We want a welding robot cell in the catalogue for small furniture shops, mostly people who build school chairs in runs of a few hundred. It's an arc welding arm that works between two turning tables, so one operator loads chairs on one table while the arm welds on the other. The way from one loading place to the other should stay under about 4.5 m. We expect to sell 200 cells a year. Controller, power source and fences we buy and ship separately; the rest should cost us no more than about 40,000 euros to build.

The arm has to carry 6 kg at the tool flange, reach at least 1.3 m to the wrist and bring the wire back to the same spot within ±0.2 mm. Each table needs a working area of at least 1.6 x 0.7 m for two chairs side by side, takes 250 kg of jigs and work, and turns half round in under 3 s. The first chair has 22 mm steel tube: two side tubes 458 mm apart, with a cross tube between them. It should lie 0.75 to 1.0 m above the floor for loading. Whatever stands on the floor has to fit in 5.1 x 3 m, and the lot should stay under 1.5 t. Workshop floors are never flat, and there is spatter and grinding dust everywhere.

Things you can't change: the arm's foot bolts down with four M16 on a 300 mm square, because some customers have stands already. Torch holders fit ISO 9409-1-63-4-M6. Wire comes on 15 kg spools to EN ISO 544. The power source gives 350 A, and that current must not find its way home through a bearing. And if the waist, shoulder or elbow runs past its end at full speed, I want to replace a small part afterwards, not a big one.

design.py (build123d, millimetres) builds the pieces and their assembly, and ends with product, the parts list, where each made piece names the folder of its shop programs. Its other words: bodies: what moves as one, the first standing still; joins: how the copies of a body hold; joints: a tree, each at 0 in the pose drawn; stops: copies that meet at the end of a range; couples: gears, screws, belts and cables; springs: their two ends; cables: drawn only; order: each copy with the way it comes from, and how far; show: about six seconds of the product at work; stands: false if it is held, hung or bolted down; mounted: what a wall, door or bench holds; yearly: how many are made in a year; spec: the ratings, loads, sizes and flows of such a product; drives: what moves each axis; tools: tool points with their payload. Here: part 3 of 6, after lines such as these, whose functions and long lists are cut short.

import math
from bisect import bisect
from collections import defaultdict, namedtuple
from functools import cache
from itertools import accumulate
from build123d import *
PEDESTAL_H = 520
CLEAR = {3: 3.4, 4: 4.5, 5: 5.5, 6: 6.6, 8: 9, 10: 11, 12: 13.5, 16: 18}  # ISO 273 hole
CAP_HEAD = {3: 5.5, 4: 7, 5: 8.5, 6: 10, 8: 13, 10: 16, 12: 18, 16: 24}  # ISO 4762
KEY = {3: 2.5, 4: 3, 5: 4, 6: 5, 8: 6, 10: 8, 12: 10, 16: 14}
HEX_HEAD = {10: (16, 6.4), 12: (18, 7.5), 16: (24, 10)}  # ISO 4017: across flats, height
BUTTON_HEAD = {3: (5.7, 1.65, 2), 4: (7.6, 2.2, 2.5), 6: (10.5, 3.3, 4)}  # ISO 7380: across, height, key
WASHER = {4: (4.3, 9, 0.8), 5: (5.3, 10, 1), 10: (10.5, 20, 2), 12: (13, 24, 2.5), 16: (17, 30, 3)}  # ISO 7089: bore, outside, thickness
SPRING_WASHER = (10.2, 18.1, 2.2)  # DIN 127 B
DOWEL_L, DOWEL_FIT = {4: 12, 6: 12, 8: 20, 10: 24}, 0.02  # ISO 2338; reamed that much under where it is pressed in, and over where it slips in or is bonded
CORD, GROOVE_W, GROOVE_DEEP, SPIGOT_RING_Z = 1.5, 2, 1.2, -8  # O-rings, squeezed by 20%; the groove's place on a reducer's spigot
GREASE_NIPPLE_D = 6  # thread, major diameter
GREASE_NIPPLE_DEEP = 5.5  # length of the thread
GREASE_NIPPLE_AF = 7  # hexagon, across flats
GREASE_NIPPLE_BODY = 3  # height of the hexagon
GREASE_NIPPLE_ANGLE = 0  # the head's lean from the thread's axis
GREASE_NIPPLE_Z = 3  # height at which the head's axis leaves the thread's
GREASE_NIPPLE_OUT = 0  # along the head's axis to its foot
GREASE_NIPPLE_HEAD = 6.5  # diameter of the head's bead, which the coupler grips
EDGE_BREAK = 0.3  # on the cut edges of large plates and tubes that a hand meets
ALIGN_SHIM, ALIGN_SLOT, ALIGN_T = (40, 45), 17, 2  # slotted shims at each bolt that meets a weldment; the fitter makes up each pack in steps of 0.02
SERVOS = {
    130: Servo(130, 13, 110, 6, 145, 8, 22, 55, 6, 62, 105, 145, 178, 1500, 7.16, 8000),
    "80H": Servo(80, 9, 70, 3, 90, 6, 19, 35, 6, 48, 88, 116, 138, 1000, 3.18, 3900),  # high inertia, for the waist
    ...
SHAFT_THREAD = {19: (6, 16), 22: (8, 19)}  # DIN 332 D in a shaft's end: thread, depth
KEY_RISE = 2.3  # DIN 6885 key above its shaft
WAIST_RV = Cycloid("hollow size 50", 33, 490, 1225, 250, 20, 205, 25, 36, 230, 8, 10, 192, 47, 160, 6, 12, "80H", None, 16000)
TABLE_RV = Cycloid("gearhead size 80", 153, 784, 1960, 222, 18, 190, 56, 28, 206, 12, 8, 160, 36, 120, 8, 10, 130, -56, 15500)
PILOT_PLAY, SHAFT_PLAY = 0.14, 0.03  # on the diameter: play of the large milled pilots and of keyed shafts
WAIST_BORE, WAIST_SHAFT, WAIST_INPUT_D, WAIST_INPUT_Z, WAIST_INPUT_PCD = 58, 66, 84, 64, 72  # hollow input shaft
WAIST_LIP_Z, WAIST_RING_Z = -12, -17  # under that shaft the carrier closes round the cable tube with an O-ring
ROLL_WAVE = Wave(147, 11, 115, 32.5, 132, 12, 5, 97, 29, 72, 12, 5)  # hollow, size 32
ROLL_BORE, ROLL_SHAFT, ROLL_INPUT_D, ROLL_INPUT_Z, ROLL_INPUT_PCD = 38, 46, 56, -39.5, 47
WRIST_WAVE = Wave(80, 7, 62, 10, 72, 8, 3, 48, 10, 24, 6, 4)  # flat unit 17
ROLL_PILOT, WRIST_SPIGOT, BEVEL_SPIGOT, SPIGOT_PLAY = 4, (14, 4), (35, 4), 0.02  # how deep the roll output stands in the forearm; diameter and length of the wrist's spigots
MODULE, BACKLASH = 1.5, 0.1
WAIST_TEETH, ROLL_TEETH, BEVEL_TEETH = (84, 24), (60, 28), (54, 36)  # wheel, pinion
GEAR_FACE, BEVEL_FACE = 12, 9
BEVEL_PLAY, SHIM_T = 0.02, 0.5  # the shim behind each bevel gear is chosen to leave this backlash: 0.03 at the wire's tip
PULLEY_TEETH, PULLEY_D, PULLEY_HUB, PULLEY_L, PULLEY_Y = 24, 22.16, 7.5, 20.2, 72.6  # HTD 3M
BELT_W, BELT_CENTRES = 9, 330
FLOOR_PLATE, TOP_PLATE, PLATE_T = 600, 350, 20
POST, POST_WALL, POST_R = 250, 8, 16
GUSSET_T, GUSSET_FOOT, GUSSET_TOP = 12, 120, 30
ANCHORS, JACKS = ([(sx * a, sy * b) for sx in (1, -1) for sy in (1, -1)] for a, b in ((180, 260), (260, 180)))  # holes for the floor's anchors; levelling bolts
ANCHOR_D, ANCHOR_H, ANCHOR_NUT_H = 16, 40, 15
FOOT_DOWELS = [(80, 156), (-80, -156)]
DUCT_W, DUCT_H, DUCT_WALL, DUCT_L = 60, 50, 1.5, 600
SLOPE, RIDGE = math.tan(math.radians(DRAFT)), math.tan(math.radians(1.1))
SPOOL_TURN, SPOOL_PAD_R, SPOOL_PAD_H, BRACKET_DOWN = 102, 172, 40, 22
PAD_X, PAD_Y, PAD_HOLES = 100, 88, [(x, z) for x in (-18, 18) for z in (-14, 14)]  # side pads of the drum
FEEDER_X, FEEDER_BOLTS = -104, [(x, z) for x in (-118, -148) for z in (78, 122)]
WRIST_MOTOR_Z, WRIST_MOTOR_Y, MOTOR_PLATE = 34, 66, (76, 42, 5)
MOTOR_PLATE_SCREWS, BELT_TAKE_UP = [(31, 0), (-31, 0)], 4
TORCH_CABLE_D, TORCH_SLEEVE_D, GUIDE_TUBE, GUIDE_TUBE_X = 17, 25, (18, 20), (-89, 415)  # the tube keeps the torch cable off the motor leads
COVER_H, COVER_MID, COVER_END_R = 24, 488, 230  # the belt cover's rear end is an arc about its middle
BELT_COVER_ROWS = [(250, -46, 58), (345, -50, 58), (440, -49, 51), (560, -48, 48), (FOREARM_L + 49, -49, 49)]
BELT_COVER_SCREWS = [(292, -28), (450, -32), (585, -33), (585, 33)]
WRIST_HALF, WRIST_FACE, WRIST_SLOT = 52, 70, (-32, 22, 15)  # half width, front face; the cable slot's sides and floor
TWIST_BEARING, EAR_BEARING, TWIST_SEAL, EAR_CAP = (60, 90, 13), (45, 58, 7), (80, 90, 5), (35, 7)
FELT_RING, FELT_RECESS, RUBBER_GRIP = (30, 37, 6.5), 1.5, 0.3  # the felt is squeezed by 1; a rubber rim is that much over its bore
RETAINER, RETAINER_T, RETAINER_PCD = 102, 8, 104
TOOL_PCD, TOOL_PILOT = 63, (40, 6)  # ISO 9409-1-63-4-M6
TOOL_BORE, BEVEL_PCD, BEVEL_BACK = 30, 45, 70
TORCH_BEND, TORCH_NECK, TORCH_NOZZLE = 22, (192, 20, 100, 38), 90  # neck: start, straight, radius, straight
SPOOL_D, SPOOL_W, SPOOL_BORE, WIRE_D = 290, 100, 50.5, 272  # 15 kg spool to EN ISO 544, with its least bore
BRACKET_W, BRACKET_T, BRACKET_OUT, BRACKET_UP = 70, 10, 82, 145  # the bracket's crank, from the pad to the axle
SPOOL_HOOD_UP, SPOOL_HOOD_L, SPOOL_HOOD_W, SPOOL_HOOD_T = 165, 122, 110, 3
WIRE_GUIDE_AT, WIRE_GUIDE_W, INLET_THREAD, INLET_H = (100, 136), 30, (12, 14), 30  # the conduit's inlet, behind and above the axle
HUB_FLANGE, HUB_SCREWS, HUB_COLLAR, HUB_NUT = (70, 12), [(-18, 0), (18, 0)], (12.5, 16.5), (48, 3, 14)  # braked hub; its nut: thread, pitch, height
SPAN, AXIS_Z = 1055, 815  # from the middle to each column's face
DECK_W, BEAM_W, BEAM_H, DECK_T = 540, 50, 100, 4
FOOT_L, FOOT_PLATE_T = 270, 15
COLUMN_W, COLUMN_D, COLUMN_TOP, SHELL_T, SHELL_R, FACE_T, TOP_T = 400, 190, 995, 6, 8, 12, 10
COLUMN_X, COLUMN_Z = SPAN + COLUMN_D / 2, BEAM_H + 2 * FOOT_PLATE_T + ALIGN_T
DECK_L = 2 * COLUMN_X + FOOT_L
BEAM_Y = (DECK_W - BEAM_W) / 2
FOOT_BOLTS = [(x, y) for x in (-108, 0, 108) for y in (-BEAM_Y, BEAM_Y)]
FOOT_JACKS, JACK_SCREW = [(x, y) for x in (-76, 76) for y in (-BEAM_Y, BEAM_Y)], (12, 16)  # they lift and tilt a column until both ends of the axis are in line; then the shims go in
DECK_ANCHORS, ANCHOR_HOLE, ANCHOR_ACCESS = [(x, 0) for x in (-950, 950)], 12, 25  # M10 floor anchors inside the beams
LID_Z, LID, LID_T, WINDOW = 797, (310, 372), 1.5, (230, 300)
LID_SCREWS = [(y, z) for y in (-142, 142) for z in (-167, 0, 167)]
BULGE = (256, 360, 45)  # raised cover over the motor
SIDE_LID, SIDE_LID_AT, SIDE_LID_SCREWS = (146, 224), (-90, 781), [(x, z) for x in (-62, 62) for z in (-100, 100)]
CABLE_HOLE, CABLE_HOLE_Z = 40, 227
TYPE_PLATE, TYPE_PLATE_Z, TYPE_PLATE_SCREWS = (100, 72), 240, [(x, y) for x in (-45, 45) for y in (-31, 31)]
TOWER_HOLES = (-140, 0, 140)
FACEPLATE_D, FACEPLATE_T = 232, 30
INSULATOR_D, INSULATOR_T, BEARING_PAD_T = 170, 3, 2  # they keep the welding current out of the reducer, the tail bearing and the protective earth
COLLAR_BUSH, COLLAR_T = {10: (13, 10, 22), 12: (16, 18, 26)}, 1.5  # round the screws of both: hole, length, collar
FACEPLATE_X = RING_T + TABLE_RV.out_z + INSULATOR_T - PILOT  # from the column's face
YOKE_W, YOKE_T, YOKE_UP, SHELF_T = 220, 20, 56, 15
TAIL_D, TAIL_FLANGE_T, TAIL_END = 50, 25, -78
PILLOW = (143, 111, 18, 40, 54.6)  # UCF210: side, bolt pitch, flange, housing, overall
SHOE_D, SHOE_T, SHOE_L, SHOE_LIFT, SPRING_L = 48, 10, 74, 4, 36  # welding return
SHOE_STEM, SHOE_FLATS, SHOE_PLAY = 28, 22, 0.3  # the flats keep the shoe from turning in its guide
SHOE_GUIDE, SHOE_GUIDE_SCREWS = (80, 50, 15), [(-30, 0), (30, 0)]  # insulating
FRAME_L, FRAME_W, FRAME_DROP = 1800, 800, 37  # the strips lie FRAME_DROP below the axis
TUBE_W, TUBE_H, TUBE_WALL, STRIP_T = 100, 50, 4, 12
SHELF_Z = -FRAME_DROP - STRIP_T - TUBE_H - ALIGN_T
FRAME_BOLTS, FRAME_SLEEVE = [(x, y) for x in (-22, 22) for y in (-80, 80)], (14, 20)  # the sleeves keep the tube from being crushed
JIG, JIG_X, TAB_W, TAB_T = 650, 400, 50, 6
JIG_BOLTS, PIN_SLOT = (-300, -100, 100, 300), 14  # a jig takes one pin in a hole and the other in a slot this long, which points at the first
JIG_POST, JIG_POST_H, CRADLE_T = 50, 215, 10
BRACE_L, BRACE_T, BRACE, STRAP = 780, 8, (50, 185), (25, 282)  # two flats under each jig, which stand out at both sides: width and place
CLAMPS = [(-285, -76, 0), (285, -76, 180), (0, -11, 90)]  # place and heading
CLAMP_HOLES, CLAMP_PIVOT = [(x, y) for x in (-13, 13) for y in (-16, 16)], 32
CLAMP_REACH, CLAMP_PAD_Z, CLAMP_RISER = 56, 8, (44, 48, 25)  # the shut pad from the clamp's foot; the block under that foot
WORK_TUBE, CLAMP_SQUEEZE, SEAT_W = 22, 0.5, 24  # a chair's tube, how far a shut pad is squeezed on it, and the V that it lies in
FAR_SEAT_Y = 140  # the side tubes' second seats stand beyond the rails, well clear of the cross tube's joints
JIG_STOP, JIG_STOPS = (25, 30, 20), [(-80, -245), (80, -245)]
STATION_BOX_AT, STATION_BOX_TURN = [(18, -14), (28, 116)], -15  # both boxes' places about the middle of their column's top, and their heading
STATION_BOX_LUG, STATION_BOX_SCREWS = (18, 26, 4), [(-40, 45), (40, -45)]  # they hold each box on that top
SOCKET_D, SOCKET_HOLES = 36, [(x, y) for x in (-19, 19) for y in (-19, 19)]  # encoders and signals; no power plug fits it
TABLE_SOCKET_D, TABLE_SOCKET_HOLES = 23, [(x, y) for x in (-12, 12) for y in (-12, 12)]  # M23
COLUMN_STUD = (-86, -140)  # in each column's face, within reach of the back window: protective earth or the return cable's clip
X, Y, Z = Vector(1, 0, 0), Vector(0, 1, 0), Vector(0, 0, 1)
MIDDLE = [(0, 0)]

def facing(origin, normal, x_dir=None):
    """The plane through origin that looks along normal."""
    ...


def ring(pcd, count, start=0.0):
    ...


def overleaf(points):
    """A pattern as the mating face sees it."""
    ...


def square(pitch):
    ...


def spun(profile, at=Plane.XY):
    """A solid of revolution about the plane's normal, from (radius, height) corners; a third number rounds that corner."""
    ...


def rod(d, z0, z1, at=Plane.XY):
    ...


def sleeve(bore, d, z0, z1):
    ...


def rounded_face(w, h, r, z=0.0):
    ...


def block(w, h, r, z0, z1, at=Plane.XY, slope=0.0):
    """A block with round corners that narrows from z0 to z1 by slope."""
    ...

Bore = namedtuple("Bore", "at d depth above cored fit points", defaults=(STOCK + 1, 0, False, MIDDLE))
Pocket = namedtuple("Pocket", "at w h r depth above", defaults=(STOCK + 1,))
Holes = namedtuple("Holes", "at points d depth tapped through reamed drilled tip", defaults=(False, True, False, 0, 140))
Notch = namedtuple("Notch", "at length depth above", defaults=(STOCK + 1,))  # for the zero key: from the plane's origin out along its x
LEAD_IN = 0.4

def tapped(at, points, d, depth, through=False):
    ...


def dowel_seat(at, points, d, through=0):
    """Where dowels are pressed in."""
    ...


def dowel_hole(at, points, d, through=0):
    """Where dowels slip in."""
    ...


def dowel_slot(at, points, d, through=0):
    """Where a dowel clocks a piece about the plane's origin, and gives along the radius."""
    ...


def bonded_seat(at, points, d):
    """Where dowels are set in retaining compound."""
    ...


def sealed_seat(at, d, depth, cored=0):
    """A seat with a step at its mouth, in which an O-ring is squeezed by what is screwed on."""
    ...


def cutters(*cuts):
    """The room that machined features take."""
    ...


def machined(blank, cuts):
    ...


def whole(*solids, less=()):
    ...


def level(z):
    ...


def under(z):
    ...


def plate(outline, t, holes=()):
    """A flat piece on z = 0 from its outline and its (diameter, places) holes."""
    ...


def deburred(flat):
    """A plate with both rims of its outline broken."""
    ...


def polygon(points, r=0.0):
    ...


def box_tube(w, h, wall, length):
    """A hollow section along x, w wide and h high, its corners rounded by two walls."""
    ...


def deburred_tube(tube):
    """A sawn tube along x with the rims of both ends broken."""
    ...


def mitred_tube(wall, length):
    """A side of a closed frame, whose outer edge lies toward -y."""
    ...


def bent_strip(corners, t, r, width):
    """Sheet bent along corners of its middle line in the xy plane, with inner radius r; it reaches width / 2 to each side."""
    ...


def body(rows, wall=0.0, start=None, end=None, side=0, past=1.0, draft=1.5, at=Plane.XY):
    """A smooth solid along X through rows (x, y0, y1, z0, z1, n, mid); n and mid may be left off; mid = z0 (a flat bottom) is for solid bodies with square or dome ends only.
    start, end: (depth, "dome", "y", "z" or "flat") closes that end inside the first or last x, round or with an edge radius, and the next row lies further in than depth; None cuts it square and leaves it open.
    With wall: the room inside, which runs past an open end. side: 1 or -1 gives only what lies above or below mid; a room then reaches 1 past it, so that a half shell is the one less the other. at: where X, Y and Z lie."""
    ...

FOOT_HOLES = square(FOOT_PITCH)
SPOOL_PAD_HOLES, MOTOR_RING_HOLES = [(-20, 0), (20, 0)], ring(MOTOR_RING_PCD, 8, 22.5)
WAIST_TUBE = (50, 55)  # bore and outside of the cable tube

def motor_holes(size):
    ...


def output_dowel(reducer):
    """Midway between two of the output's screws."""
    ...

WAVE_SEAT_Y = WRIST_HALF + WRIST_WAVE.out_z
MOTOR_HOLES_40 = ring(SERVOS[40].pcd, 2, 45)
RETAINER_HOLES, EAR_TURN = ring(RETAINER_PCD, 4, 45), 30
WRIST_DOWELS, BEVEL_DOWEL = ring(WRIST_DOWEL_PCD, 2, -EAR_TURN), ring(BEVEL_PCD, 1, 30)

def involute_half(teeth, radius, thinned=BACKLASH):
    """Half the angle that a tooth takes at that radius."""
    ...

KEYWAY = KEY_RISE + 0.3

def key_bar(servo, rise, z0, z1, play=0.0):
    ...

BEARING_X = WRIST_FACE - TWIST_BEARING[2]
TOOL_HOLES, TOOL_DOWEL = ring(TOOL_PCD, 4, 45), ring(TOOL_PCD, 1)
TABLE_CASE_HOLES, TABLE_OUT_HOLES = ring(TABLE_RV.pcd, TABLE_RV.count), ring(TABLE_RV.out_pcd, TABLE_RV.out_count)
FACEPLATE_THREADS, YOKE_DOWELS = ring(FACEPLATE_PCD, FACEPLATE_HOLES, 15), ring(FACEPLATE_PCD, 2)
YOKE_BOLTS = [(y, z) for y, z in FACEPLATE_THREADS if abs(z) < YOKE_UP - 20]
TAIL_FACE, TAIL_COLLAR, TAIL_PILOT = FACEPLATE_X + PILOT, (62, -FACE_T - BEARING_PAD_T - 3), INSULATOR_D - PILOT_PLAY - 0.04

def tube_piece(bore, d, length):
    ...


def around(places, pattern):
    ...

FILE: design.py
def make_wrist_motor_plate():
    with BuildPart() as carrier:
        with BuildSketch():
            RectangleRounded(*MOTOR_PLATE[:2], 7)
            Circle(SERVOS[40].pilot / 2 + 0.1, mode=Mode.SUBTRACT)
            with Locations(*MOTOR_HOLES_40):
                Circle(2, mode=Mode.SUBTRACT)
            with Locations(*MOTOR_PLATE_SCREWS):
                SlotCenterToCenter(BELT_TAKE_UP, CLEAR[4], mode=Mode.SUBTRACT)  # the belt is tightened along these
        extrude(amount=MOTOR_PLATE[2])
    return carrier.part


COVER_SEAT = 4  # height of the screw heads over the cover's rim


def belt_cover_form(wall=0.0):
    r, top = COVER_END_R - wall, COVER_H - wall
    crown = spun([(0, -2), (r, -2), (r - 3, top, 14 - wall), (0, top)], facing((COVER_MID, 7, 0), Z))
    return Compound(body([(*row, -COVER_H - 2, COVER_H + 2, 8, 0) for row in BELT_COVER_ROWS], wall, end=(49, "z"), side=1, draft=4).intersect(crown).solids())


def cover_posts(d, z0, z1):
    """Cones at the screws, d across at z0 and widening upward."""
    return [spun([(0, z0), (d / 2, z0), (d / 2 + SLOPE * (z1 - z0), z1), (0, z1)], facing((x, y, 0), Z)) for x, y in BELT_COVER_SCREWS]


def belt_cover_skin():
    return belt_cover_form().cut(*cover_posts(8, COVER_SEAT, 30))


def belt_cover_room():
    with BuildPart() as room:
        add(belt_cover_form(2.5))
        add(cover_posts(12, 0, 30), mode=Mode.SUBTRACT)
        add([rod(CLEAR[4], -1, COVER_SEAT + 1, facing((x, y, 0), Z)) for x, y in BELT_COVER_SCREWS])
    return room.part


def make_belt_cover():
    return whole(belt_cover_skin(), less=[belt_cover_room()])


RETAINER_BORE = 83
RETAINER_CUTS = [Bore(level(RETAINER_T), TWIST_SEAL[1], TWIST_SEAL[2], 0, RETAINER_BORE - 2, True), Holes(level(RETAINER_T), RETAINER_HOLES, CLEAR[4], RETAINER_T),
                 Notch(facing((0, -RETAINER / 2, RETAINER_T), Z, -Y), 5, 3)]  # a gauge on the flange's dowel carries the zero key


def retainer_blank():
    return plate(rounded_face(RETAINER, RETAINER, 33), RETAINER_T, [(RETAINER_BORE, MIDDLE)])


def make_bearing_retainer():
    return machined(retainer_blank(), RETAINER_CUTS)


# The spool's bracket and hood are drawn with x out from the turret and y up from the pad.
SPOOL_BRACKET_LINE = [(BRACKET_T / 2, -BRACKET_DOWN), (BRACKET_T / 2, 34), (BRACKET_OUT + BRACKET_T / 2, BRACKET_UP - 48), (BRACKET_OUT + BRACKET_T / 2, BRACKET_UP + 26)]
SPOOL_X = BRACKET_OUT + BRACKET_T
SPOOL_HOOD_LINE = [(SPOOL_X + SPOOL_HOOD_T / 2, BRACKET_UP - 36), (SPOOL_X + SPOOL_HOOD_T / 2, BRACKET_UP + SPOOL_HOOD_UP), (SPOOL_X + SPOOL_HOOD_L, BRACKET_UP + SPOOL_HOOD_UP)]
BRACKET_R = 15
SPOOL_BRACKET_CUTS = [Holes(facing((BRACKET_T, 0, 0), X, Z), SPOOL_PAD_HOLES, CLEAR[8], BRACKET_T), Holes(facing((SPOOL_X, BRACKET_UP, 0), X, Z), HUB_SCREWS, CLEAR[8], BRACKET_T)]


def make_spool_bracket():
    return machined(bent_strip(SPOOL_BRACKET_LINE, BRACKET_T, BRACKET_R, BRACKET_W), SPOOL_BRACKET_CUTS)


SPOOL_HOOD_CUTS = [Holes(facing((SPOOL_X + SPOOL_HOOD_T, BRACKET_UP, 0), X, Z), HUB_SCREWS, CLEAR[8], SPOOL_HOOD_T)]


def make_spool_hood():
    return machined(bent_strip(SPOOL_HOOD_LINE, SPOOL_HOOD_T, SPOOL_HOOD_T, SPOOL_HOOD_W), SPOOL_HOOD_CUTS)


# The wire guide is drawn about the axle, with x to the rear and y up.
GUIDE_TOP = SPOOL_HOOD_UP - SPOOL_HOOD_T
WIRE_GUIDE_LINE = [(25, GUIDE_TOP), (WIRE_GUIDE_AT[0], GUIDE_TOP), (WIRE_GUIDE_AT[0], WIRE_GUIDE_AT[1] - WIRE_GUIDE_W / 2)]
INLET_SEAT = facing((WIRE_GUIDE_AT[0] + SPOOL_HOOD_T / 2, WIRE_GUIDE_AT[1], 0), X, Z)
WIRE_GUIDE_CUTS = [Holes(INLET_SEAT, MIDDLE, INLET_THREAD[0] + 0.5, SPOOL_HOOD_T)]


def make_wire_guide():
    return machined(bent_strip(WIRE_GUIDE_LINE, SPOOL_HOOD_T, SPOOL_HOOD_T, WIRE_GUIDE_W), WIRE_GUIDE_CUTS)


# ================================================================ pedestal
POST_L = PEDESTAL_H - 2 * PLATE_T - ALIGN_T
POST_CORNER = POST / math.sqrt(2) - POST_R * (math.sqrt(2) - 1)


def make_floor_plate():
    return deburred(plate(rounded_face(FLOOR_PLATE, FLOOR_PLATE, 5), PLATE_T, [(CLEAR[ANCHOR_D], ANCHORS), (16, JACKS), (40, MIDDLE)]))


def make_pedestal_post():
    return box_tube(POST, POST, POST_WALL, POST_L)


def make_pedestal_gusset():
    return deburred(plate(polygon([(0, 0), (GUSSET_FOOT, 0), (GUSSET_FOOT, 15), (GUSSET_TOP, POST_L), (0, POST_L)]), GUSSET_T))


PEDESTAL_TOP_CUTS = [tapped(level(PLATE_T), FOOT_HOLES, 16, PLATE_T, True), dowel_seat(level(PLATE_T), FOOT_DOWELS, 10, PLATE_T)]


def pedestal_top_blank():
    return plate(rounded_face(TOP_PLATE, TOP_PLATE, 10), PLATE_T, [(100, MIDDLE)])


def make_pedestal_top():
    return deburred(machined(pedestal_top_blank(), PEDESTAL_TOP_CUTS))


def make_alignment_shim():
    """Its slot opens toward -y, so that it slides round a slackened bolt."""
    width, length = ALIGN_SHIM
    with BuildPart() as shim:
        with BuildSketch():
            with Locations((0, (length - width) / 2)):
                RectangleRounded(width, length, 3)
            SlotCenterPoint((0, -length / 2), (0, 0), ALIGN_SLOT, mode=Mode.SUBTRACT)
        extrude(amount=ALIGN_T)
    return shim.part


def make_cable_duct():
    return deburred_tube(box_tube(DUCT_W, DUCT_H, DUCT_WALL, DUCT_L))


# ================================================================ decks and columns
CROSSBEAM_L = DECK_W - 2 * BEAM_W
COLUMN_H = COLUMN_TOP - TOP_T - COLUMN_Z
SHELL_LINE = [(x, y * (COLUMN_W - SHELL_T) / 2) for x, y in ((-FACE_T, -1), (SHELL_T / 2 - COLUMN_D, -1), (SHELL_T / 2 - COLUMN_D, 1), (-FACE_T, 1))]
SHELL_MID = COLUMN_Z + COLUMN_H / 2
DRIVE_SIGNAL, DRIVE_POWER = (-100, 230), (-100, 310)  # sockets on the side toward the robot
SIDE_WINDOW = (96, 170)
EARTH_BOLTS, EARTH_T, EARTH_R, EARTH_W = [(-108, 0), (108, 0)], 5, 5, 80
EARTH_H = -TAIL_END + SHOE_T + SPRING_L + SHOE_GUIDE[2] - FACE_T
EARTH_LINE = [(-122, EARTH_T / 2), (-84, EARTH_T / 2), (-84, EARTH_H + EARTH_T / 2), (84, EARTH_H + EARTH_T / 2), (84, EARTH_T / 2), (122, EARTH_T / 2)]


DECK_BEAM_CUTS = [Holes(level(BEAM_H / 2), DECK_ANCHORS, ANCHOR_ACCESS, TUBE_WALL), Holes(under(-BEAM_H / 2), DECK_ANCHORS, ANCHOR_HOLE, TUBE_WALL),
                  Holes(level(BEAM_H / 2), [(side * COLUMN_X + x, 0) for side in (-1, 1) for x, y in FOOT_BOLTS if y > 0], 16, TUBE_WALL)]  # room for the tips of the feet's screws

def make_deck_beam():
    return machined(deburred_tube(box_tube(BEAM_W, BEAM_H, TUBE_WALL, DECK_L)), DECK_BEAM_CUTS)


def make_deck_crossbeam():
    return box_tube(BEAM_W, BEAM_H, TUBE_WALL, CROSSBEAM_L)


def make_deck_pad():
    return deburred(plate(rounded_face(FOOT_L, DECK_W, 3), FOOT_PLATE_T, [(12, FOOT_BOLTS), (90, MIDDLE)]))


def make_deck_sheet():
    return deburred(plate(rounded_face(DECK_L - 2 * FOOT_L, DECK_W - 16, 3), DECK_T, [(ANCHOR_ACCESS, around([(0, -BEAM_Y), (0, BEAM_Y)], DECK_ANCHORS))]))


def make_column_foot():
    return deburred(plate(rounded_face(FOOT_L, DECK_W, 14), FOOT_PLATE_T, [(CLEAR[12] + 1.5, FOOT_BOLTS), (JACK_SCREW[0], FOOT_JACKS), (90, MIDDLE)]))


def column_shell(cuts):
    """The back and both sides of a column, about its own middle height."""
    return machined(bent_strip(SHELL_LINE, SHELL_T, SHELL_R, COLUMN_H), cuts)


BACK_FACE = facing((-COLUMN_D, 0, LID_Z - SHELL_MID), -X)
BACK_CUTS = [Pocket(BACK_FACE, *WINDOW, 15, SHELL_T, 0), tapped(BACK_FACE, LID_SCREWS, 6, SHELL_T, True)]
SIDE_FACE, SOCKET_FACE = facing((SIDE_LID_AT[0], COLUMN_W / 2, SIDE_LID_AT[1] - SHELL_MID), Y), facing((0, -COLUMN_W / 2, -SHELL_MID), -Y)
DRIVE_SHELL_CUTS = [*BACK_CUTS, Pocket(SIDE_FACE, *SIDE_WINDOW, 15, SHELL_T, 0), tapped(SIDE_FACE, SIDE_LID_SCREWS, 6, SHELL_T, True),
                    Holes(SOCKET_FACE, [DRIVE_SIGNAL], SOCKET_D + 1, SHELL_T), tapped(SOCKET_FACE, around([DRIVE_SIGNAL], SOCKET_HOLES), 4, SHELL_T, True),
                    Holes(SOCKET_FACE, [DRIVE_POWER], TABLE_SOCKET_D + 1, SHELL_T), tapped(SOCKET_FACE, around([DRIVE_POWER], TABLE_SOCKET_HOLES), 3, SHELL_T, True),
                    tapped(facing((-COLUMN_D, 0, TYPE_PLATE_Z - SHELL_MID), -X), TYPE_PLATE_SCREWS, 3, SHELL_T, True)]
TAIL_SHELL_CUTS = [*BACK_CUTS, Holes(facing((-COLUMN_D, 0, CABLE_HOLE_Z - SHELL_MID), -X), MIDDLE, CABLE_HOLE, SHELL_T)]


def make_drive_shell():
    return column_shell(DRIVE_SHELL_CUTS)


def make_tail_shell():
    return column_shell(TAIL_SHELL_CUTS)


def column_face(holes):
    return deburred(plate(Face.make_rect(COLUMN_W, COLUMN_H).moved(Pos(0, SHELL_MID - AXIS_Z)), FACE_T, holes))


def make_drive_face():
    return column_face([(TABLE_RV.body + 1, MIDDLE), (TABLE_RV.screw, TABLE_CASE_HOLES), (5, [COLUMN_STUD])])


def make_tail_face():
    return column_face([(TAIL_COLLAR[0] + 4, MIDDLE), (12, square(PILLOW[1])), (6, [(y, x) for x, y in EARTH_BOLTS]), (5, [COLUMN_STUD])])


def make_column_top():
    with BuildPart() as top:
        with BuildSketch():
            Rectangle(COLUMN_D, COLUMN_W)
            fillet(vertices().group_by(Axis.X)[0], SHELL_R + SHELL_T)
            with Locations(*[(0, y) for y in TOWER_HOLES]):  # lifting eyes and signal tower
                Circle(5, mode=Mode.SUBTRACT)
        extrude(amount=TOP_T)
    return deburred(top.part)


def make_station_top():
    """The column top that carries the button boxes."""
    return machined(make_column_top(), [tapped(Plane(Pos(x, y, TOP_T) * Rot(0, 0, STATION_BOX_TURN)), STATION_BOX_SCREWS, 5, TOP_T, True) for x, y in STATION_BOX_AT])


def make_flat_lid():
    return deburred(plate(rounded_face(*LID, 4), LID_T, [(CLEAR[6], LID_SCREWS)]))


def make_side_lid():
    return deburred(plate(rounded_face(*SIDE_LID, 4), LID_T, [(CLEAR[6], SIDE_LID_SCREWS)]))


BULGE_X, BULGE_Y, BULGE_Z = (BULGE[0] - LID_T) / 2, BULGE[2] - LID_T / 2, (BULGE[1] - LID_T) / 2
BULGE_LINE = [(-LID[0] / 2, LID_T / 2), (-BULGE_X, LID_T / 2), (-BULGE_X, BULGE_Y), (BULGE_X, BULGE_Y), (BULGE_X, LID_T / 2), (LID[0] / 2, LID_T / 2)]
FLAP_LINE, FLAP_W = [(-BULGE_Z, 1), (-BULGE_Z, BULGE_Y), (BULGE_Z, BULGE_Y), (BULGE_Z, 1)], BULGE[0] - 4 * LID_T - 2
BULGE_W, MOTOR_COVER_CUTS = BULGE[1] - 4 * LID_T, [Holes(facing((0, LID_T, 0), Y), LID_SCREWS, CLEAR[6], LID_T)]


def make_motor_cover():
    """Drawn with y out from the column and z up."""
    with BuildPart() as cover:
        add(bent_strip(BULGE_LINE, LID_T, LID_T, BULGE_W))
        ends, lips = faces().filter_by(Plane.XY), faces().filter_by(Plane.YZ).sort_by(Axis.X)
        chamfer(list(set(ends.edges()) ^ {*lips[0].edges(), *lips[-1].edges()}), EDGE_BREAK)
        add(deburred(bent_strip(FLAP_LINE, LID_T, LID_T, FLAP_W)), rotation=(0, 90, 0))
        add(cutters(*MOTOR_COVER_CUTS), mode=Mode.SUBTRACT)
    return cover.part


def make_type_plate():
    return plate(rounded_face(*TYPE_PLATE, 3), 1, [(CLEAR[3], TYPE_PLATE_SCREWS)])


BEARING_PAD = PILLOW[0] + 4
BEARING_PAD_CUTS = [Bore(level(BEARING_PAD_T), TAIL_COLLAR[0] + 2, BEARING_PAD_T + 0.5, 0), Bore(level(BEARING_PAD_T), CLEAR[12], BEARING_PAD_T + 0.5, 0, points=square(PILLOW[1]))]


def bearing_pad_blank():
    return plate(Face.make_rect(BEARING_PAD, BEARING_PAD), BEARING_PAD_T)


def make_bearing_pad():
    return machined(bearing_pad_blank(), BEARING_PAD_CUTS)


SHOE_GUIDE_CUTS = [Pocket(level(SHOE_GUIDE[2]), SHOE_STEM + SHOE_PLAY, SHOE_FLATS + SHOE_PLAY, 4.5, SHOE_GUIDE[2] + 0.5, 0), tapped(level(SHOE_GUIDE[2]), SHOE_GUIDE_SCREWS, 6, SHOE_GUIDE[2], True)]


def shoe_guide_blank():
    return plate(Face.make_rect(*SHOE_GUIDE[:2]), SHOE_GUIDE[2])


def make_shoe_guide():
    return machined(shoe_guide_blank(), SHOE_GUIDE_CUTS)


EARTH_CROWN = facing((0, EARTH_H + EARTH_T, 0), Y)
EARTH_BRACKET_CUTS = [Holes(facing((0, EARTH_T, 0), Y), EARTH_BOLTS, CLEAR[6], EARTH_T), Holes(EARTH_CROWN, SHOE_GUIDE_SCREWS, CLEAR[6], EARTH_T), Holes(EARTH_CROWN, MIDDLE, SHOE_STEM + 8, EARTH_T)]


def make_earth_bracket():
    return machined(bent_strip(EARTH_LINE, EARTH_T, EARTH_R, EARTH_W), EARTH_BRACKET_CUTS)


# ================================================================ turning frames and jigs
YOKE_X = FACEPLATE_X + FACEPLATE_T
FRAME_END = SPAN - FRAME_L / 2  # from the column's face
SHELF_L = FRAME_END + TUBE_W - YOKE_X - YOKE_T
RIB_T, RIB_Y = 12, 52
END_L = FRAME_W - 2 * TUBE_W
FRAME_END_CUTS = [Holes(level(TUBE_H / 2), [(y, x) for x, y in FRAME_BOLTS], FRAME_SLEEVE[1], TUBE_H)]
JIG_WALL = 3
TAB_Y = (JIG + TAB_W) / 2
POST_AT = JIG / 2 - TUBE_W - JIG_POST / 2
RAIL_T, RAIL_Y, BLOCK_T = 8, (88, 112), 20
WORK_X, WORK_Y = CLAMPS[1][0] - CLAMP_REACH, CLAMPS[2][1] + CLAMP_REACH  # the chair's side tubes and its cross tube lie under the pads
SEATS = [(0, WORK_Y, 90), *[(side * WORK_X, y, 0) for side in (-1, 1) for y in (CLAMPS[1][1], FAR_SEAT_Y)]]  # place and heading
YOKE_PLATE_CUTS = [Holes(under(0), YOKE_BOLTS, CLEAR[12], YOKE_T), dowel_hole(under(0), YOKE_DOWELS, 10, YOKE_T)]
SIDE_STRIP_CUTS = [dowel_seat(level(STRIP_T), [(-JIG_X, 0), (JIG_X, 0)], 10, STRIP_T)]
TAB_HOLES = Holes(level(TAB_T), [(x, 0) for x in JIG_BOLTS], CLEAR[10] + 1, TAB_T)
TAB_PIN_HOLE, TAB_PIN_SLOT = dowel_hole(level(TAB_T), MIDDLE, 10, TAB_T), Pocket(level(TAB_T), 10 + DOWEL_FIT, PIN_SLOT, 4, TAB_T + 0.5, 0)


def yoke_outline():
    low = SHELF_Z - SHELF_T
    return polygon([(-YOKE_W / 2, low), (YOKE_W / 2, low), (YOKE_W / 2, YOKE_UP), (-YOKE_W / 2, YOKE_UP)], 4)


def make_yoke_plate():
    return machined(plate(yoke_outline(), YOKE_T), YOKE_PLATE_CUTS)


def make_yoke_shelf():
    return plate(Face.make_rect(SHELF_L, YOKE_W).moved(Pos((TUBE_W - SHELF_L) / 2, 0)), SHELF_T, [(CLEAR[12], FRAME_BOLTS)])


def make_yoke_rib():
    reach = FRAME_END - YOKE_X - YOKE_T - 6
    return plate(polygon([(0, 0), (reach, 0), (reach, 20), (14, 110), (0, 110)]), RIB_T)


def make_frame_side():
    return mitred_tube(TUBE_WALL, FRAME_L)


def make_frame_end():
    return machined(mitred_tube(TUBE_WALL, FRAME_W), FRAME_END_CUTS)


def make_frame_sleeve():
    return tube_piece(*FRAME_SLEEVE, TUBE_H)


def make_side_strip():
    holes = [(x + side * JIG_X, 0) for x in JIG_BOLTS for side in (-1, 1)] + [(x, 0) for x in (-2 * JIG_X, 0, 2 * JIG_X)]
    return deburred(machined(plate(Face.make_rect(FRAME_L, TUBE_W), STRIP_T, [(10, holes)]), SIDE_STRIP_CUTS))


def make_end_strip():
    return deburred(plate(Face.make_rect(TUBE_W, END_L), STRIP_T, [(12, FRAME_BOLTS)]))


def make_jig_side():
    return mitred_tube(JIG_WALL, JIG)


def tab_blank():
    return plate(Face.make_rect(JIG, TAB_W), TAB_T)


def make_jig_tab():
    return deburred(machined(tab_blank(), [TAB_HOLES, TAB_PIN_HOLE]))


def make_slotted_tab():
    return deburred(machined(tab_blank(), [TAB_HOLES, TAB_PIN_SLOT]))


def make_jig_post():
    return box_tube(JIG_POST, JIG_POST, JIG_WALL, JIG_POST_H)


def make_post_saddle():
    """The fork on a post, in line with a side tube. It opens uphill while the jig is loaded, so the chair's weight seats its leg."""
    half, fork = JIG_POST / 2, WORK_X - POST_AT
    return plate(polygon([(-half, -half), (half, -half), (fork + 20, half), (fork + 20, half + 24), (fork + 13, half + 24), (fork, half + 10), (fork - 13, half + 24), (fork - 20, half + 24),
                          (-half, half)], 2), CRADLE_T)


def make_jig_cradle():
    """Its two far arms pass over the rails' ends to the side tubes' second seats."""
    end, neck, near, far = WORK_X + SEAT_W / 2, JIG / 2 - TUBE_W - 2, FAR_SEAT_Y - BLOCK_T / 2 - 6, FAR_SEAT_Y + BLOCK_T / 2 + 6
    right = [(315, -102), (315, -50), (255, -50), (255, -66), (26, -66), (26, 28), (end, 28), (end, far), (neck - 12, far), (neck - 12, near), (neck, near), (neck, 62)]
    return deburred(plate(polygon(right + [(-x, y) for x, y in right[::-1]], 4), CRADLE_T))


CLAMP_RISER_CUTS = [tapped(level(CLAMP_RISER[2]), CLAMP_HOLES, 5, 11)]


def make_clamp_riser():
    return machined(plate(rounded_face(*CLAMP_RISER[:2], 3), CLAMP_RISER[2]), CLAMP_RISER_CUTS)


def make_jig_seat():
    """A V of 90 degrees, as high as brings the tube under the shut pad."""
    half, low = SEAT_W / 2, round(CLAMP_RISER[2] + CLAMP_PAD_Z + CLAMP_SQUEEZE - WORK_TUBE / 2 * (1 + math.sqrt(2)))
    top = low + half - 2
    return plate(polygon([(-half, 0), (half, 0), (half, top), (half - 2, top), (0, low), (2 - half, top), (-half, top)], 1), BLOCK_T)


def make_jig_brace():
    return deburred(plate(rounded_face(BRACE_L, BRACE[0], 2), BRACE_T))


def make_jig_strap():
    return deburred(plate(rounded_face(BRACE_L, STRAP[0], 2), BRACE_T))


def make_jig_stop():
    return plate(rounded_face(*JIG_STOP[:2], 2), JIG_STOP[2])


def make_jig_rail():
    half = JIG / 2 - TUBE_W
    return deburred(plate(polygon([(-half, 14), (-half + 45, 14), (-half + 65, 62), (half - 65, 62), (half - 45, 14), (half, 14), (half, 46), (half - 35, 84), (35 - half, 84), (-half, 46)]), RAIL_T))


def make_jig_block():
    """It leads a chair's side tube down into its seats."""
    return plate(polygon([(-55, 0), (55, 0), (55, 38), (-55, 38)], 2), BLOCK_T)


# ================================================================ bought pieces
def hexagon(flats, z0, z1, at=Plane.XY):
    return Solid.extrude(polygon(ring(flats / math.cos(math.pi / 6), 6)), Z * (z1 - z0)).moved(at.location * Pos(0, 0, z0))


def plain(at, points, d, depth):
    """Tapped or plain holes of a bought piece."""
    return cutters(Holes(at, points, d, depth))


def shank(d, length):
    tip = min(0.12 * d, 0.6)
    return [(0, -length), (d / 2 - tip, -length), (d / 2, tip - length), (d / 2, 0)]


def cap_screw(d, length):
    r = CAP_HEAD[d] / 2
    return whole(spun([*shank(d, length), (r, 0), (r, 0.9 * d), (r - 0.09 * d, d), (0, d)]), less=[hexagon(KEY[d], 0.45 * d, d)])


def hex_bolt(d, length):
    return whole(spun([*shank(d, length), (0, 0)]), hexagon(HEX_HEAD[d][0], 0, HEX_HEAD[d][1]))


def set_screw(d, length):
    return whole(spun([*shank(d, length), (0, 0)]), less=[hexagon(d / 2, -0.45 * d, 0)])


def make_floor_anchor():
    """Stud, washer and nut; the end in the concrete is left off."""
    _, washer_d, washer_t = WASHER[ANCHOR_D]
    seat = PLATE_T + washer_t
    return whole(rod(ANCHOR_D, 0, ANCHOR_H), rod(washer_d, PLATE_T, seat), hexagon(HEX_HEAD[ANCHOR_D][0], seat, seat + ANCHOR_NUT_H))


def thin_nut(d):
    return whole(hexagon(HEX_HEAD[d][0], 0, d / 2), less=[rod(d, 0, d / 2)])


def dowel_pin(d):
    r, end, length = d / 2, 0.1 * d, DOWEL_L[d]
    return whole(spun([(0, 0), (r - end, 0), (r, end), (r, length - end), (r - end, length), (0, length)]))


def o_ring(d):
    return whole(Solid.make_torus((d + CORD) / 2, CORD / 2))


def ring_groove(d, z):
    """For an O-ring in a round face of that diameter."""
    return sleeve(d - 2 * GROOVE_DEEP, d + 2 * GROOVE_DEEP, z - GROOVE_W / 2, z + GROOVE_W / 2)


def make_grease_nipple_nipple():
    lean = math.radians(GREASE_NIPPLE_ANGLE)
    along = (math.sin(lean), 0, math.cos(lean))
    with BuildPart() as nipple:
        Cylinder(GREASE_NIPPLE_D / 2, GREASE_NIPPLE_DEEP, align=(Align.CENTER, Align.CENTER, Align.MAX))
        chamfer(nipple.edges().group_by(Axis.Z)[0], 0.6)
        with BuildSketch():
            RegularPolygon(GREASE_NIPPLE_AF / 2, 6, major_radius=False, rotation=30)  # a flat faces +x
        extrude(amount=GREASE_NIPPLE_BODY)
        with BuildSketch(Plane(origin=(0, 0, GREASE_NIPPLE_Z), x_dir=(along[2], 0, -along[0]), z_dir=(0, -1, 0))):  # half the head
            f = GREASE_NIPPLE_OUT
            Polygon((0, 0), (3, 0), (3, f), (2.45, f + 1.4), (2.45, f + 2.8), (GREASE_NIPPLE_HEAD / 2, f + 3.8), (GREASE_NIPPLE_HEAD / 2, f + 4.9), (1.6, f + 7.5), (0, f + 7.5), align=None)
        revolve(axis=Axis((0, 0, GREASE_NIPPLE_Z), along))
        with Locations(Plane(origin=(0, 0, GREASE_NIPPLE_Z), x_dir=(along[2], 0, -along[0]), z_dir=along).offset(GREASE_NIPPLE_OUT + 7.5)):
            Cylinder(1, 1, mode=Mode.SUBTRACT)
            with Locations((0, 0, -0.9)):
                Sphere(0.9)  # the ball that closes it
        with Locations((0, 0, -GREASE_NIPPLE_DEEP)):
            Cylinder(1.25, GREASE_NIPPLE_DEEP + GREASE_NIPPLE_Z, align=(Align.CENTER, Align.CENTER, Align.MIN), mode=Mode.SUBTRACT)
    return nipple.part


def make_spring_washer():
    return whole(sleeve(*SPRING_WASHER[:2], 0, SPRING_WASHER[2]))


def collar_bush(d):
    hole, length, collar = COLLAR_BUSH[d]
    return whole(sleeve(d + 0.4, collar, 0, COLLAR_T), sleeve(d + 0.4, hole - 0.4, 0.5 - length, 0))


def washer(d):
    bore, outside, t = WASHER[d]
    return whole(sleeve(bore, outside, 0, t))


def button_screw(d, length):
    across, high, key = BUTTON_HEAD[d]
    r = across / 2
    return whole(spun([*shank(d, length), (r, 0), (r, 0.15 * high), (0.9 * r, 0.4 * high), (0.68 * r, 0.75 * high), (0.45 * r, high), (0, high)]), less=[hexagon(key, 0.4 * high, high)])


def servo_section(s, z0, z1):
    """A motor's square body, relieved at the corners for its screws."""
    relief = CAP_HEAD[s.screw] + 2
    with BuildPart() as can:
        with BuildSketch(level(z0)):
            Rectangle(s.side, s.side)
            with PolarLocations(s.pcd / 2 + relief, 4, 45):
                SlotOverall(3 * relief, relief, mode=Mode.SUBTRACT)
            Circle(0.64 * s.side, mode=Mode.INTERSECT)
        extrude(amount=z1 - z0)
    return can.part


def plug_tips(s):
    """Where the power lead and the encoder lead leave their plugs, toward +x."""
    rise = 5.5 if s.side < 60 else 0.15 * s.side
    return (s.side / 2 + rise, 0, 0.16 * s.side - s.stator), (0.36 * s.side + rise, 0, -(s.brake + s.encoder) / 2)


def servo_stator(s):
    power = plug_tips(s)[0]
    with BuildPart() as stator:
        add(block(s.side, s.side, 0.11 * s.side, -s.flange, 0))
        add(spun([(0, 0), (s.pilot / 2 - 0.02, 0), (s.pilot / 2 - 0.02, s.pilot_h - 0.5), (s.pilot / 2 - 0.5, s.pilot_h), (0, s.pilot_h)]))
        add(servo_section(s, -s.stator, -s.flange))
        add(rod(0.24 * s.side, 0, power[0], facing((0, 0, power[2]), X)))  # power and brake plug
        add([rod(s.rotor + 1, 7 - s.stator, -s.flange - 4), rod(s.shaft + 0.1, -s.stator, s.pilot_h)], mode=Mode.SUBTRACT)
        add(plain(level(0), ring(s.pcd, 4, 45), CLEAR[s.screw], s.flange), mode=Mode.SUBTRACT)
    return stator.part


def servo_rotor(s):
    r = (s.shaft - SHAFT_PLAY * bool(s.key)) / 2
    with BuildPart() as rotor:
        add(spun([(0, 6 - s.encoder), (r, 6 - s.encoder), (r, s.shaft_l - 0.5), (r - 0.5, s.shaft_l), (0, s.shaft_l)]))
        add(rod(s.rotor, 7.3 - s.stator, -s.flange - 4.3))  # magnets
        add(rod(0.6 * s.side, -s.stator - 9, -s.stator - 5))  # brake disc
        add(rod(0.5 * s.side, -s.brake - 7, -s.brake - 6))  # code disc
        if s.key:
            add(key_bar(s, KEY_RISE, s.pilot_h + 6, s.shaft_l - 3, 0.02))
        if s.shaft in SHAFT_THREAD:
            add(plain(level(s.shaft_l), MIDDLE, *SHAFT_THREAD[s.shaft]), mode=Mode.SUBTRACT)
    return rotor.part


def servo_brake(s):
    return whole(servo_section(s, -s.brake, -s.stator), less=[rod(0.6 * s.side + 2, -s.stator - 9.3, -s.stator - 4.7), rod(s.shaft + 1, -s.brake, -s.stator)])


def servo_encoder(s):
    signal, r = plug_tips(s)[1], 0.36 * s.side
    return whole(spun([(0, -s.encoder), (r, -s.encoder, 0.05 * s.side), (r, -s.brake), (0, -s.brake)]), rod(min(0.18 * s.side, 18), 0, signal[0], facing((0, 0, signal[2]), X)),
                 less=[rod(0.5 * s.side + 4, 4 - s.encoder, -s.brake)])


def cycloid_floor(c):
    return -c.below + (24 if c.motor_z == -c.below else 3)


def cycloid_case(c):
    """The pin ring, with its flange; a gearhead has the motor's seat in its back."""
    r, seat = (c.body - PILOT_PLAY) / 2, c.motor_z == -c.below
    with BuildPart() as case:
        add(spun([(0, -c.below), (r - 1, -c.below), (r, 1 - c.below), (r, 0), (c.flange / 2, 0), (c.flange / 2, c.flange_t), (r, c.flange_t), (r, c.top), (0, c.top)]))
        add([rod(c.out + 0.2, cycloid_floor(c), c.top), rod(64 if c.motor_z else c.out_pcd + 26, -c.below, c.top)], mode=Mode.SUBTRACT)
        add(plain(level(c.flange_t), ring(c.pcd, c.count), CLEAR[c.screw] if c.motor_z else c.screw, c.flange_t), mode=Mode.SUBTRACT)
        if seat:
            add(plain(under(-c.below), motor_holes(c.motor), 8, 16), mode=Mode.SUBTRACT)
            for cut in sealed_seat(under(-c.below), SERVOS[c.motor].pilot, 7):
                add(cutters(cut), mode=Mode.SUBTRACT)
        elif c.motor_z:
            add(ring_groove(c.body, SPIGOT_RING_Z), mode=Mode.SUBTRACT)
    return case.part


OUT_THREAD, INPUT_GEAR_D = 18, 20


def cycloid_carrier(c):
    """The output, with its cranks, lobed discs and main bearings."""
    r, low = (c.out - PILOT_PLAY) / 2, cycloid_floor(c) + 0.2
    with BuildPart() as carrier:
        add(spun([(0, low), (r, low), (r, c.out_z - 0.8), (r - 0.8, c.out_z), (0, c.out_z)]))
        if c.motor_z:
            motor = SERVOS[c.motor]
            add([rod(motor.shaft + 13, c.motor_z, c.motor_z + motor.shaft_l + 9), rod(INPUT_GEAR_D + 1, low, c.out_z - 6)], mode=Mode.SUBTRACT)
            add(plain(level(c.out_z), ring(c.out_pcd, c.out_count), c.out_screw, OUT_THREAD), mode=Mode.SUBTRACT)
        else:
            places = ring(c.out_pcd, c.out_count, 30)
            add([*plain(level(c.out_z), places, CLEAR[c.out_screw], c.out_z - low), *plain(level(c.out_z - 40), places, 20, c.out_z - 40 - low)], mode=Mode.SUBTRACT)
            add([rod(WAIST_SHAFT + 0.2, WAIST_LIP_Z, c.out_z), rod(WAIST_TUBE[1] + 0.3, low, WAIST_LIP_Z), ring_groove(WAIST_TUBE[1], WAIST_RING_Z)], mode=Mode.SUBTRACT)
        if c is not TABLE_RV:
            add(cutters((dowel_seat if c is WAIST_RV else dowel_hole)(level(c.out_z), output_dowel(c), 8)), mode=Mode.SUBTRACT)
    return carrier.part


def input_end(c):
    """Where the input gear ends under its screw's head, from the motor's face."""
    return c.out_z - 7 - SHAFT_THREAD[SERVOS[c.motor].shaft][0] - c.motor_z


def cycloid_input(c):
    """The input gear: keyed to the motor's shaft, and drawn onto its end by a screw."""
    s = SERVOS[c.motor]
    start, end, r, hole = s.pilot_h + 3, input_end(c), s.shaft / 2, CLEAR[SHAFT_THREAD[s.shaft][0]] / 2
    return whole(spun([(r + 0.5, start), (r + 6, start), (r + 6, s.shaft_l + 4), (INPUT_GEAR_D / 2, s.shaft_l + 8), (INPUT_GEAR_D / 2, end), (hole, end), (hole, s.shaft_l), (r, s.shaft_l), (r, start + 0.5)]),
                 less=[key_bar(s, KEYWAY, start, s.shaft_l)])


def make_waist_reducer_input():
    r, low, collar = WAIST_INPUT_D / 2 - 0.01, WAIST_LIP_Z + 1, WAIST_RV.out_z + 0.3
    return whole(spun([(WAIST_BORE / 2, low), (WAIST_SHAFT / 2, low), (WAIST_SHAFT / 2, collar), (r, collar), (r, WAIST_INPUT_Z), (WAIST_BORE / 2, WAIST_INPUT_Z)]),
                 less=plain(level(WAIST_INPUT_Z), ring(WAIST_INPUT_PCD, 6), 4, 10))


def make_roll_reducer_housing():
    w, r, top = ROLL_WAVE, (ROLL_WAVE.body - PILOT_PLAY) / 2, ROLL_WAVE.out_z - ROLL_PILOT - 1
    return whole(spun([(0, -w.below), (r - 0.8, -w.below), (r, 0.8 - w.below), (r, 0), (w.flange / 2, 0), (w.flange / 2, w.flange_t), (r, w.flange_t), (r, top), (0, top)]),
                 less=[rod(w.out + 0.9, 2, w.out_z), rod(ROLL_SHAFT + 0.9, -w.below, 2), ring_groove(w.body, SPIGOT_RING_Z), *plain(level(w.flange_t), ring(w.pcd, w.count), CLEAR[w.screw], w.flange_t)])


def make_roll_reducer_output():
    w, face = ROLL_WAVE, level(ROLL_WAVE.out_z)
    return whole(sleeve(ROLL_SHAFT + 0.9, w.out - SPIGOT_PLAY, 2.3, w.out_z), less=plain(face, ring(w.out_pcd, w.out_count), w.out_screw, 10) + cutters(dowel_hole(face, output_dowel(w), 6)))


def make_roll_reducer_input():
    return whole(sleeve(ROLL_BORE, ROLL_SHAFT, ROLL_INPUT_Z, ROLL_WAVE.out_z - 2), sleeve(ROLL_BORE, ROLL_INPUT_D - 0.02, ROLL_INPUT_Z, -ROLL_WAVE.below - 0.4),
                 less=plain(under(ROLL_INPUT_Z), ring(ROLL_INPUT_PCD, 6), 4, 6))


def wrist_wave_housing():
    w, r = WRIST_WAVE, WRIST_WAVE.body / 2 - 0.02
    return whole(spun([(0, -w.below), (r, -w.below), (r, -w.flange_t), (w.flange / 2, -w.flange_t), (w.flange / 2, 0), (r, 0), (r, w.out_z - 2.5), (r - 0.5, w.out_z - 2), (0, w.out_z - 2)]),
                 less=[rod(w.out + 0.2, 0, w.out_z), rod(42, -7, 0), rod(8.1, -w.below, 0), *plain(level(0), ring(w.pcd, w.count), CLEAR[w.screw], w.flange_t)])


def wrist_wave_output():
    w, face = WRIST_WAVE, level(WRIST_WAVE.out_z)
    return whole(rod(w.out, 0.2, w.out_z), rod(WRIST_SPIGOT[0] - SPIGOT_PLAY, 0, WRIST_SPIGOT[1], face),
                 less=plain(face, ring(w.out_pcd, w.out_count), w.out_screw, 8) + cutters(bonded_seat(face, WRIST_DOWELS, 4)))


def wrist_wave_input():
    return whole(rod(8, WAVE_SEAT_Y - PULLEY_Y - PULLEY_L + 1, -1), rod(41.4, -6.8, -0.3))


PULLEY_TEETH_Z, PULLEY_FACE = PULLEY_HUB + 1.2, 10.3


def make_timing_pulley():
    with BuildPart() as pulley:
        add([rod(16, 0, PULLEY_HUB), rod(26, PULLEY_HUB, PULLEY_TEETH_Z), rod(26, PULLEY_TEETH_Z + PULLEY_FACE, PULLEY_L)])
        with BuildSketch(level(PULLEY_TEETH_Z)):
            Circle(PULLEY_D / 2)
            with PolarLocations(PULLEY_D / 2 - 0.3, PULLEY_TEETH):
                Circle(1, mode=Mode.SUBTRACT)
        extrude(amount=PULLEY_FACE)
        Hole(4)
        add([rod(4, 0, 9, facing((0, 0, PULLEY_HUB / 2), way)) for way in (X, Y)], mode=Mode.SUBTRACT)
    return pulley.part


def set_screws(d, bore, length, z):
    return whole(*[rod(d, bore / 2, bore / 2 + length, facing((0, 0, z), way)) for way in (X, Y)],
                 less=[hexagon(d / 2, (bore + length) / 2, bore / 2 + length, facing((0, 0, z), way)) for way in (X, Y)])


def make_timing_belt():
    """Its back, as it lies on the pulleys; the teeth are left out."""
    with BuildPart() as belt:
        with BuildSketch():
            SlotCenterToCenter(BELT_CENTRES, PULLEY_D + 2.4)
            SlotCenterToCenter(BELT_CENTRES, PULLEY_D + 0.04, mode=Mode.SUBTRACT)
        extrude(amount=BELT_W / 2, both=True)
    return belt.part


def bevel_gear(teeth, mate, bore, back, pcd, seat, dowels):
    """A straight bevel gear with its apex at the origin; back is its outline behind the teeth, seat the floor of its screws' counterbores."""
    cone = math.atan2(teeth, mate)
    r, virtual = MODULE * teeth / 2, teeth / math.cos(cone)
    toe, root = 1 - BEVEL_FACE * math.sin(cone) / r, -1.25 * MODULE

    def heel(h, k=1.0):
        return k * (r + h * math.cos(cone)), k * (r / math.tan(cone) - h * math.sin(cone))

    def flank(k):
        half = [(h, (MODULE * virtual / 2 + h) * involute_half(virtual, MODULE * virtual / 2 + h, BEVEL_PLAY / 2)) for h in (root - 0.4, -0.7 * MODULE, 0, 0.55 * MODULE, MODULE)]
        return Wire.make_polygon([(heel(h, k)[0], w * k, heel(h, k)[1]) for h, w in half + [(h, -w) for h, w in half[::-1]]])

    tooth, front = Solid.make_loft([flank(toe + 0.004), flank(0.996)], True), heel(root - 1, toe)
    with BuildPart() as gear:
        add(spun([(bore / 2, front[1]), front, heel(root, toe), heel(root), heel(root - 1), *back]))
        add([tooth.moved(Rot(0, 0, 360 * k / teeth)) for k in range(teeth)])
        add(plain(level(back[-2][1]), ring(pcd, 6), CLEAR[4], back[-2][1]), mode=Mode.SUBTRACT)
        add(plain(level(seat), ring(pcd, 6), 7.5, seat), mode=Mode.SUBTRACT)
        add(cutters(dowels), mode=Mode.SUBTRACT)
    return gear.part


RING_SEAT, PINION_SEAT = 31, 39
WHEEL_BACK, PINION_BACK = BEARING_X - SHIM_T, WRIST_HALF - SHIM_T


def make_bevel_wheel():
    rim, spigot, end = BEVEL_BACK / 2, (BEVEL_SPIGOT[0] - SPIGOT_PLAY) / 2, WHEEL_BACK + BEVEL_SPIGOT[1]
    back = [(rim, 34), (rim, WHEEL_BACK), (spigot, WHEEL_BACK), (spigot, end), (TOOL_BORE / 2, end)]
    return bevel_gear(*BEVEL_TEETH, TOOL_BORE, back, BEVEL_PCD, RING_SEAT, dowel_slot(level(WHEEL_BACK), BEVEL_DOWEL, 4))


def make_bevel_pinion():
    seat, y, bore = EAR_BEARING[0] / 2, PINION_BACK - EAR_BEARING[2], WRIST_SPIGOT[0]
    back = [(seat + 2, y), (seat, y), (seat, PINION_BACK), (bore / 2 + LEAD_IN, PINION_BACK), (bore / 2, PINION_BACK - LEAD_IN)]
    return bevel_gear(*BEVEL_TEETH[::-1], bore, back, WRIST_WAVE.out_pcd, PINION_SEAT, dowel_hole(level(PINION_BACK), overleaf(WRIST_DOWELS), 4))


def bearing_ring(size, outer):
    """One ring of a bearing; the inner one carries the rollers or balls."""
    bore, d, width = size
    mid, rib = (bore + d) / 4, (d - bore) / 14
    if outer:
        return whole(spun([(mid + rib, 0), (d / 2, 0), (d / 2, width), (mid + rib, width), (mid + rib, width / 2 + rib + 0.05), (mid + 2 * rib + 0.05, width / 2), (mid + rib, width / 2 - rib - 0.05)]))
    return whole(spun([(bore / 2, 0), (mid - rib, 0), (mid - rib, width / 2 - 2 * rib), (mid, width / 2 - 2 * rib), (mid + 2 * rib, width / 2), (mid, width / 2 + 2 * rib),
                       (mid - rib, width / 2 + 2 * rib), (mid - rib, width), (bore / 2, width)]))

def shaft_seal(shaft, d, width):
    lip, r = shaft / 2 - RUBBER_GRIP, (d + RUBBER_GRIP) / 2
    return whole(spun([(r, 0), (r, width), (lip + 1, width), (lip, 1.5), (lip, 1), (lip + 1.6, 0.8), (lip + 2.2, width - 1.4), (r - 1.4, width - 1.4), (r - 1.4, 0)]))


def make_ear_cap():
    """A steel cup in a rubber skin 1 thick, which is squeezed by 15%; drawn as one."""
    return whole(rod(EAR_CAP[0] + RUBBER_GRIP, 0, EAR_CAP[1]), less=[rod(EAR_CAP[0] - 4, 2, EAR_CAP[1])])


def make_felt_ring():
    return whole(sleeve(*FELT_RING[:2], 0, FELT_RING[2]))


def make_guide_tube():
    return whole(sleeve(*GUIDE_TUBE, *GUIDE_TUBE_X))


TORCH_FLANGE_T = 6
TORCH_INLET, TORCH_WAY = 50, TORCH_CABLE_D + 1  # from the tool face to where the cable enters the torch, and the holder's bore that leads there


def torch_line():
    """The plane at the end of the neck, and the neck's middle line."""
    start, straight, radius, rest = TORCH_NECK
    a = math.radians(TORCH_BEND)
    knee = Vector(0, 0, start + straight)
    end, way = knee + Vector(radius * (1 - math.cos(a)), 0, radius * math.sin(a)), Vector(math.sin(a), 0, math.cos(a))
    return Plane(end + way * rest, Y, way), Wire([Edge.make_line((0, 0, start), knee), Edge.make_tangent_arc(knee, Z, end), Edge.make_line(end, end + way * rest)])


def make_torch_mount():
    """Flange and collision sensor."""
    pilot, rim, face = TOOL_PILOT[0] / 2 - 0.02, TWIST_SEAL[0] / 2 - 1, level(TORCH_FLANGE_T)
    return whole(spun([(TORCH_WAY / 2, -3), (pilot, -3), (pilot, 0), (rim, 0), (rim, TORCH_FLANGE_T), (21, TORCH_FLANGE_T), (21, 24), (26, 28), (26, 44), (24.5, 45), (26, 46), (26, 64), (22, 68), (8, 68),
                       (8, TORCH_INLET), (TORCH_WAY / 2, TORCH_INLET)]),
                 less=plain(face, TOOL_HOLES, CLEAR[6], TORCH_FLANGE_T) + cutters(dowel_slot(face, TOOL_DOWEL, 6, TORCH_FLANGE_T)))


def make_torch_body():
    return whole(spun([(0, TORCH_INLET), (8, TORCH_INLET), (8, 68), (19, 68), (19, 76), (0, 76)]), block(42, 38, 9, 76, 118), rod(12, 0, 27, facing((0, 0, 92), Y)))


def make_torch_clamp():
    return whole(spun([(0, 118), (20, 118), (20, 146), (15, 152), (15, 164), (0, 164)]), rod(14, -26, 26, facing((0, 0, 132), X)))


def make_torch_nut():
    return whole(spun([(0, 164), (16, 164), (19, 168), (19, 186), (13, TORCH_NECK[0]), (0, TORCH_NECK[0])]))


def make_torch_neck():
    with BuildPart() as neck:
        with BuildSketch(level(TORCH_NECK[0])):
            Circle(9)
        sweep(path=torch_line()[1])
    return neck.part


def make_torch_nozzle():
    at, end = torch_line()[0], TORCH_NOZZLE
    return whole(spun([(0, 0), (10.5, 0), (10.5, end - 28), (8.5, end), (7, end), (7, end - 25), (3, end - 25), (3, end - 2), (0.6, end - 1), (0.6, end + 12), (0, end + 12)], at))


FEEDER_MOTOR = (44, 112)
FEEDER_TERMINAL = (FEEDER_X - 44, -16, 54)  # the welding cable's; it looks up, since the lower arm passes the feeder's side


def make_feeder_housing():
    """The roll housing with its outlet, on the J4 line."""
    along = facing((FEEDER_X, 8, -6), X)
    return whole(block(88, 100, 10, -86, 0, along), rod(24, 0, 12, facing((FEEDER_X, 0, 0), X)), rod(14, -100, -80, facing((FEEDER_X, 0, 0), X)), rod(34, -42, 0, facing(FEEDER_TERMINAL, Z)))


def make_feeder_gearbox():
    return whole(block(PAD_Y - 4, 96, 8, -60, 0, facing((FEEDER_X, PAD_Y / 2 + 2, 92), X)), less=plain(facing((0, PAD_Y, 0), Y), [(x, -z) for x, z in FEEDER_BOLTS], 6, 12))


def make_feeder_motor():
    return whole(spun([(0, 0), (35, 0), (35, 56), (36, 56), (36, 68, 6), (0, 68)], facing((FEEDER_X, *FEEDER_MOTOR), X)))


def make_spool():
    r = SPOOL_D / 2
    return whole(spun([(SPOOL_BORE / 2, 0), (r, 0), (r, 5), (100, 5), (100, SPOOL_W - 5), (r, SPOOL_W - 5), (r, SPOOL_W), (SPOOL_BORE / 2, SPOOL_W)]),
                 less=[sleeve(SPOOL_BORE + 12, 190, 0, SPOOL_W / 2 - 3), sleeve(SPOOL_BORE + 12, 190, SPOOL_W / 2 + 3, SPOOL_W)])


HUB_END = HUB_COLLAR[1] + SPOOL_W


def make_spool_hub_stub():
    return whole(rod(HUB_FLANGE[0], 0, HUB_FLANGE[1]), rod(20, 0, HUB_END), rod(30, HUB_END - 20, HUB_END), less=plain(under(0), HUB_SCREWS, 8, HUB_FLANGE[1]))
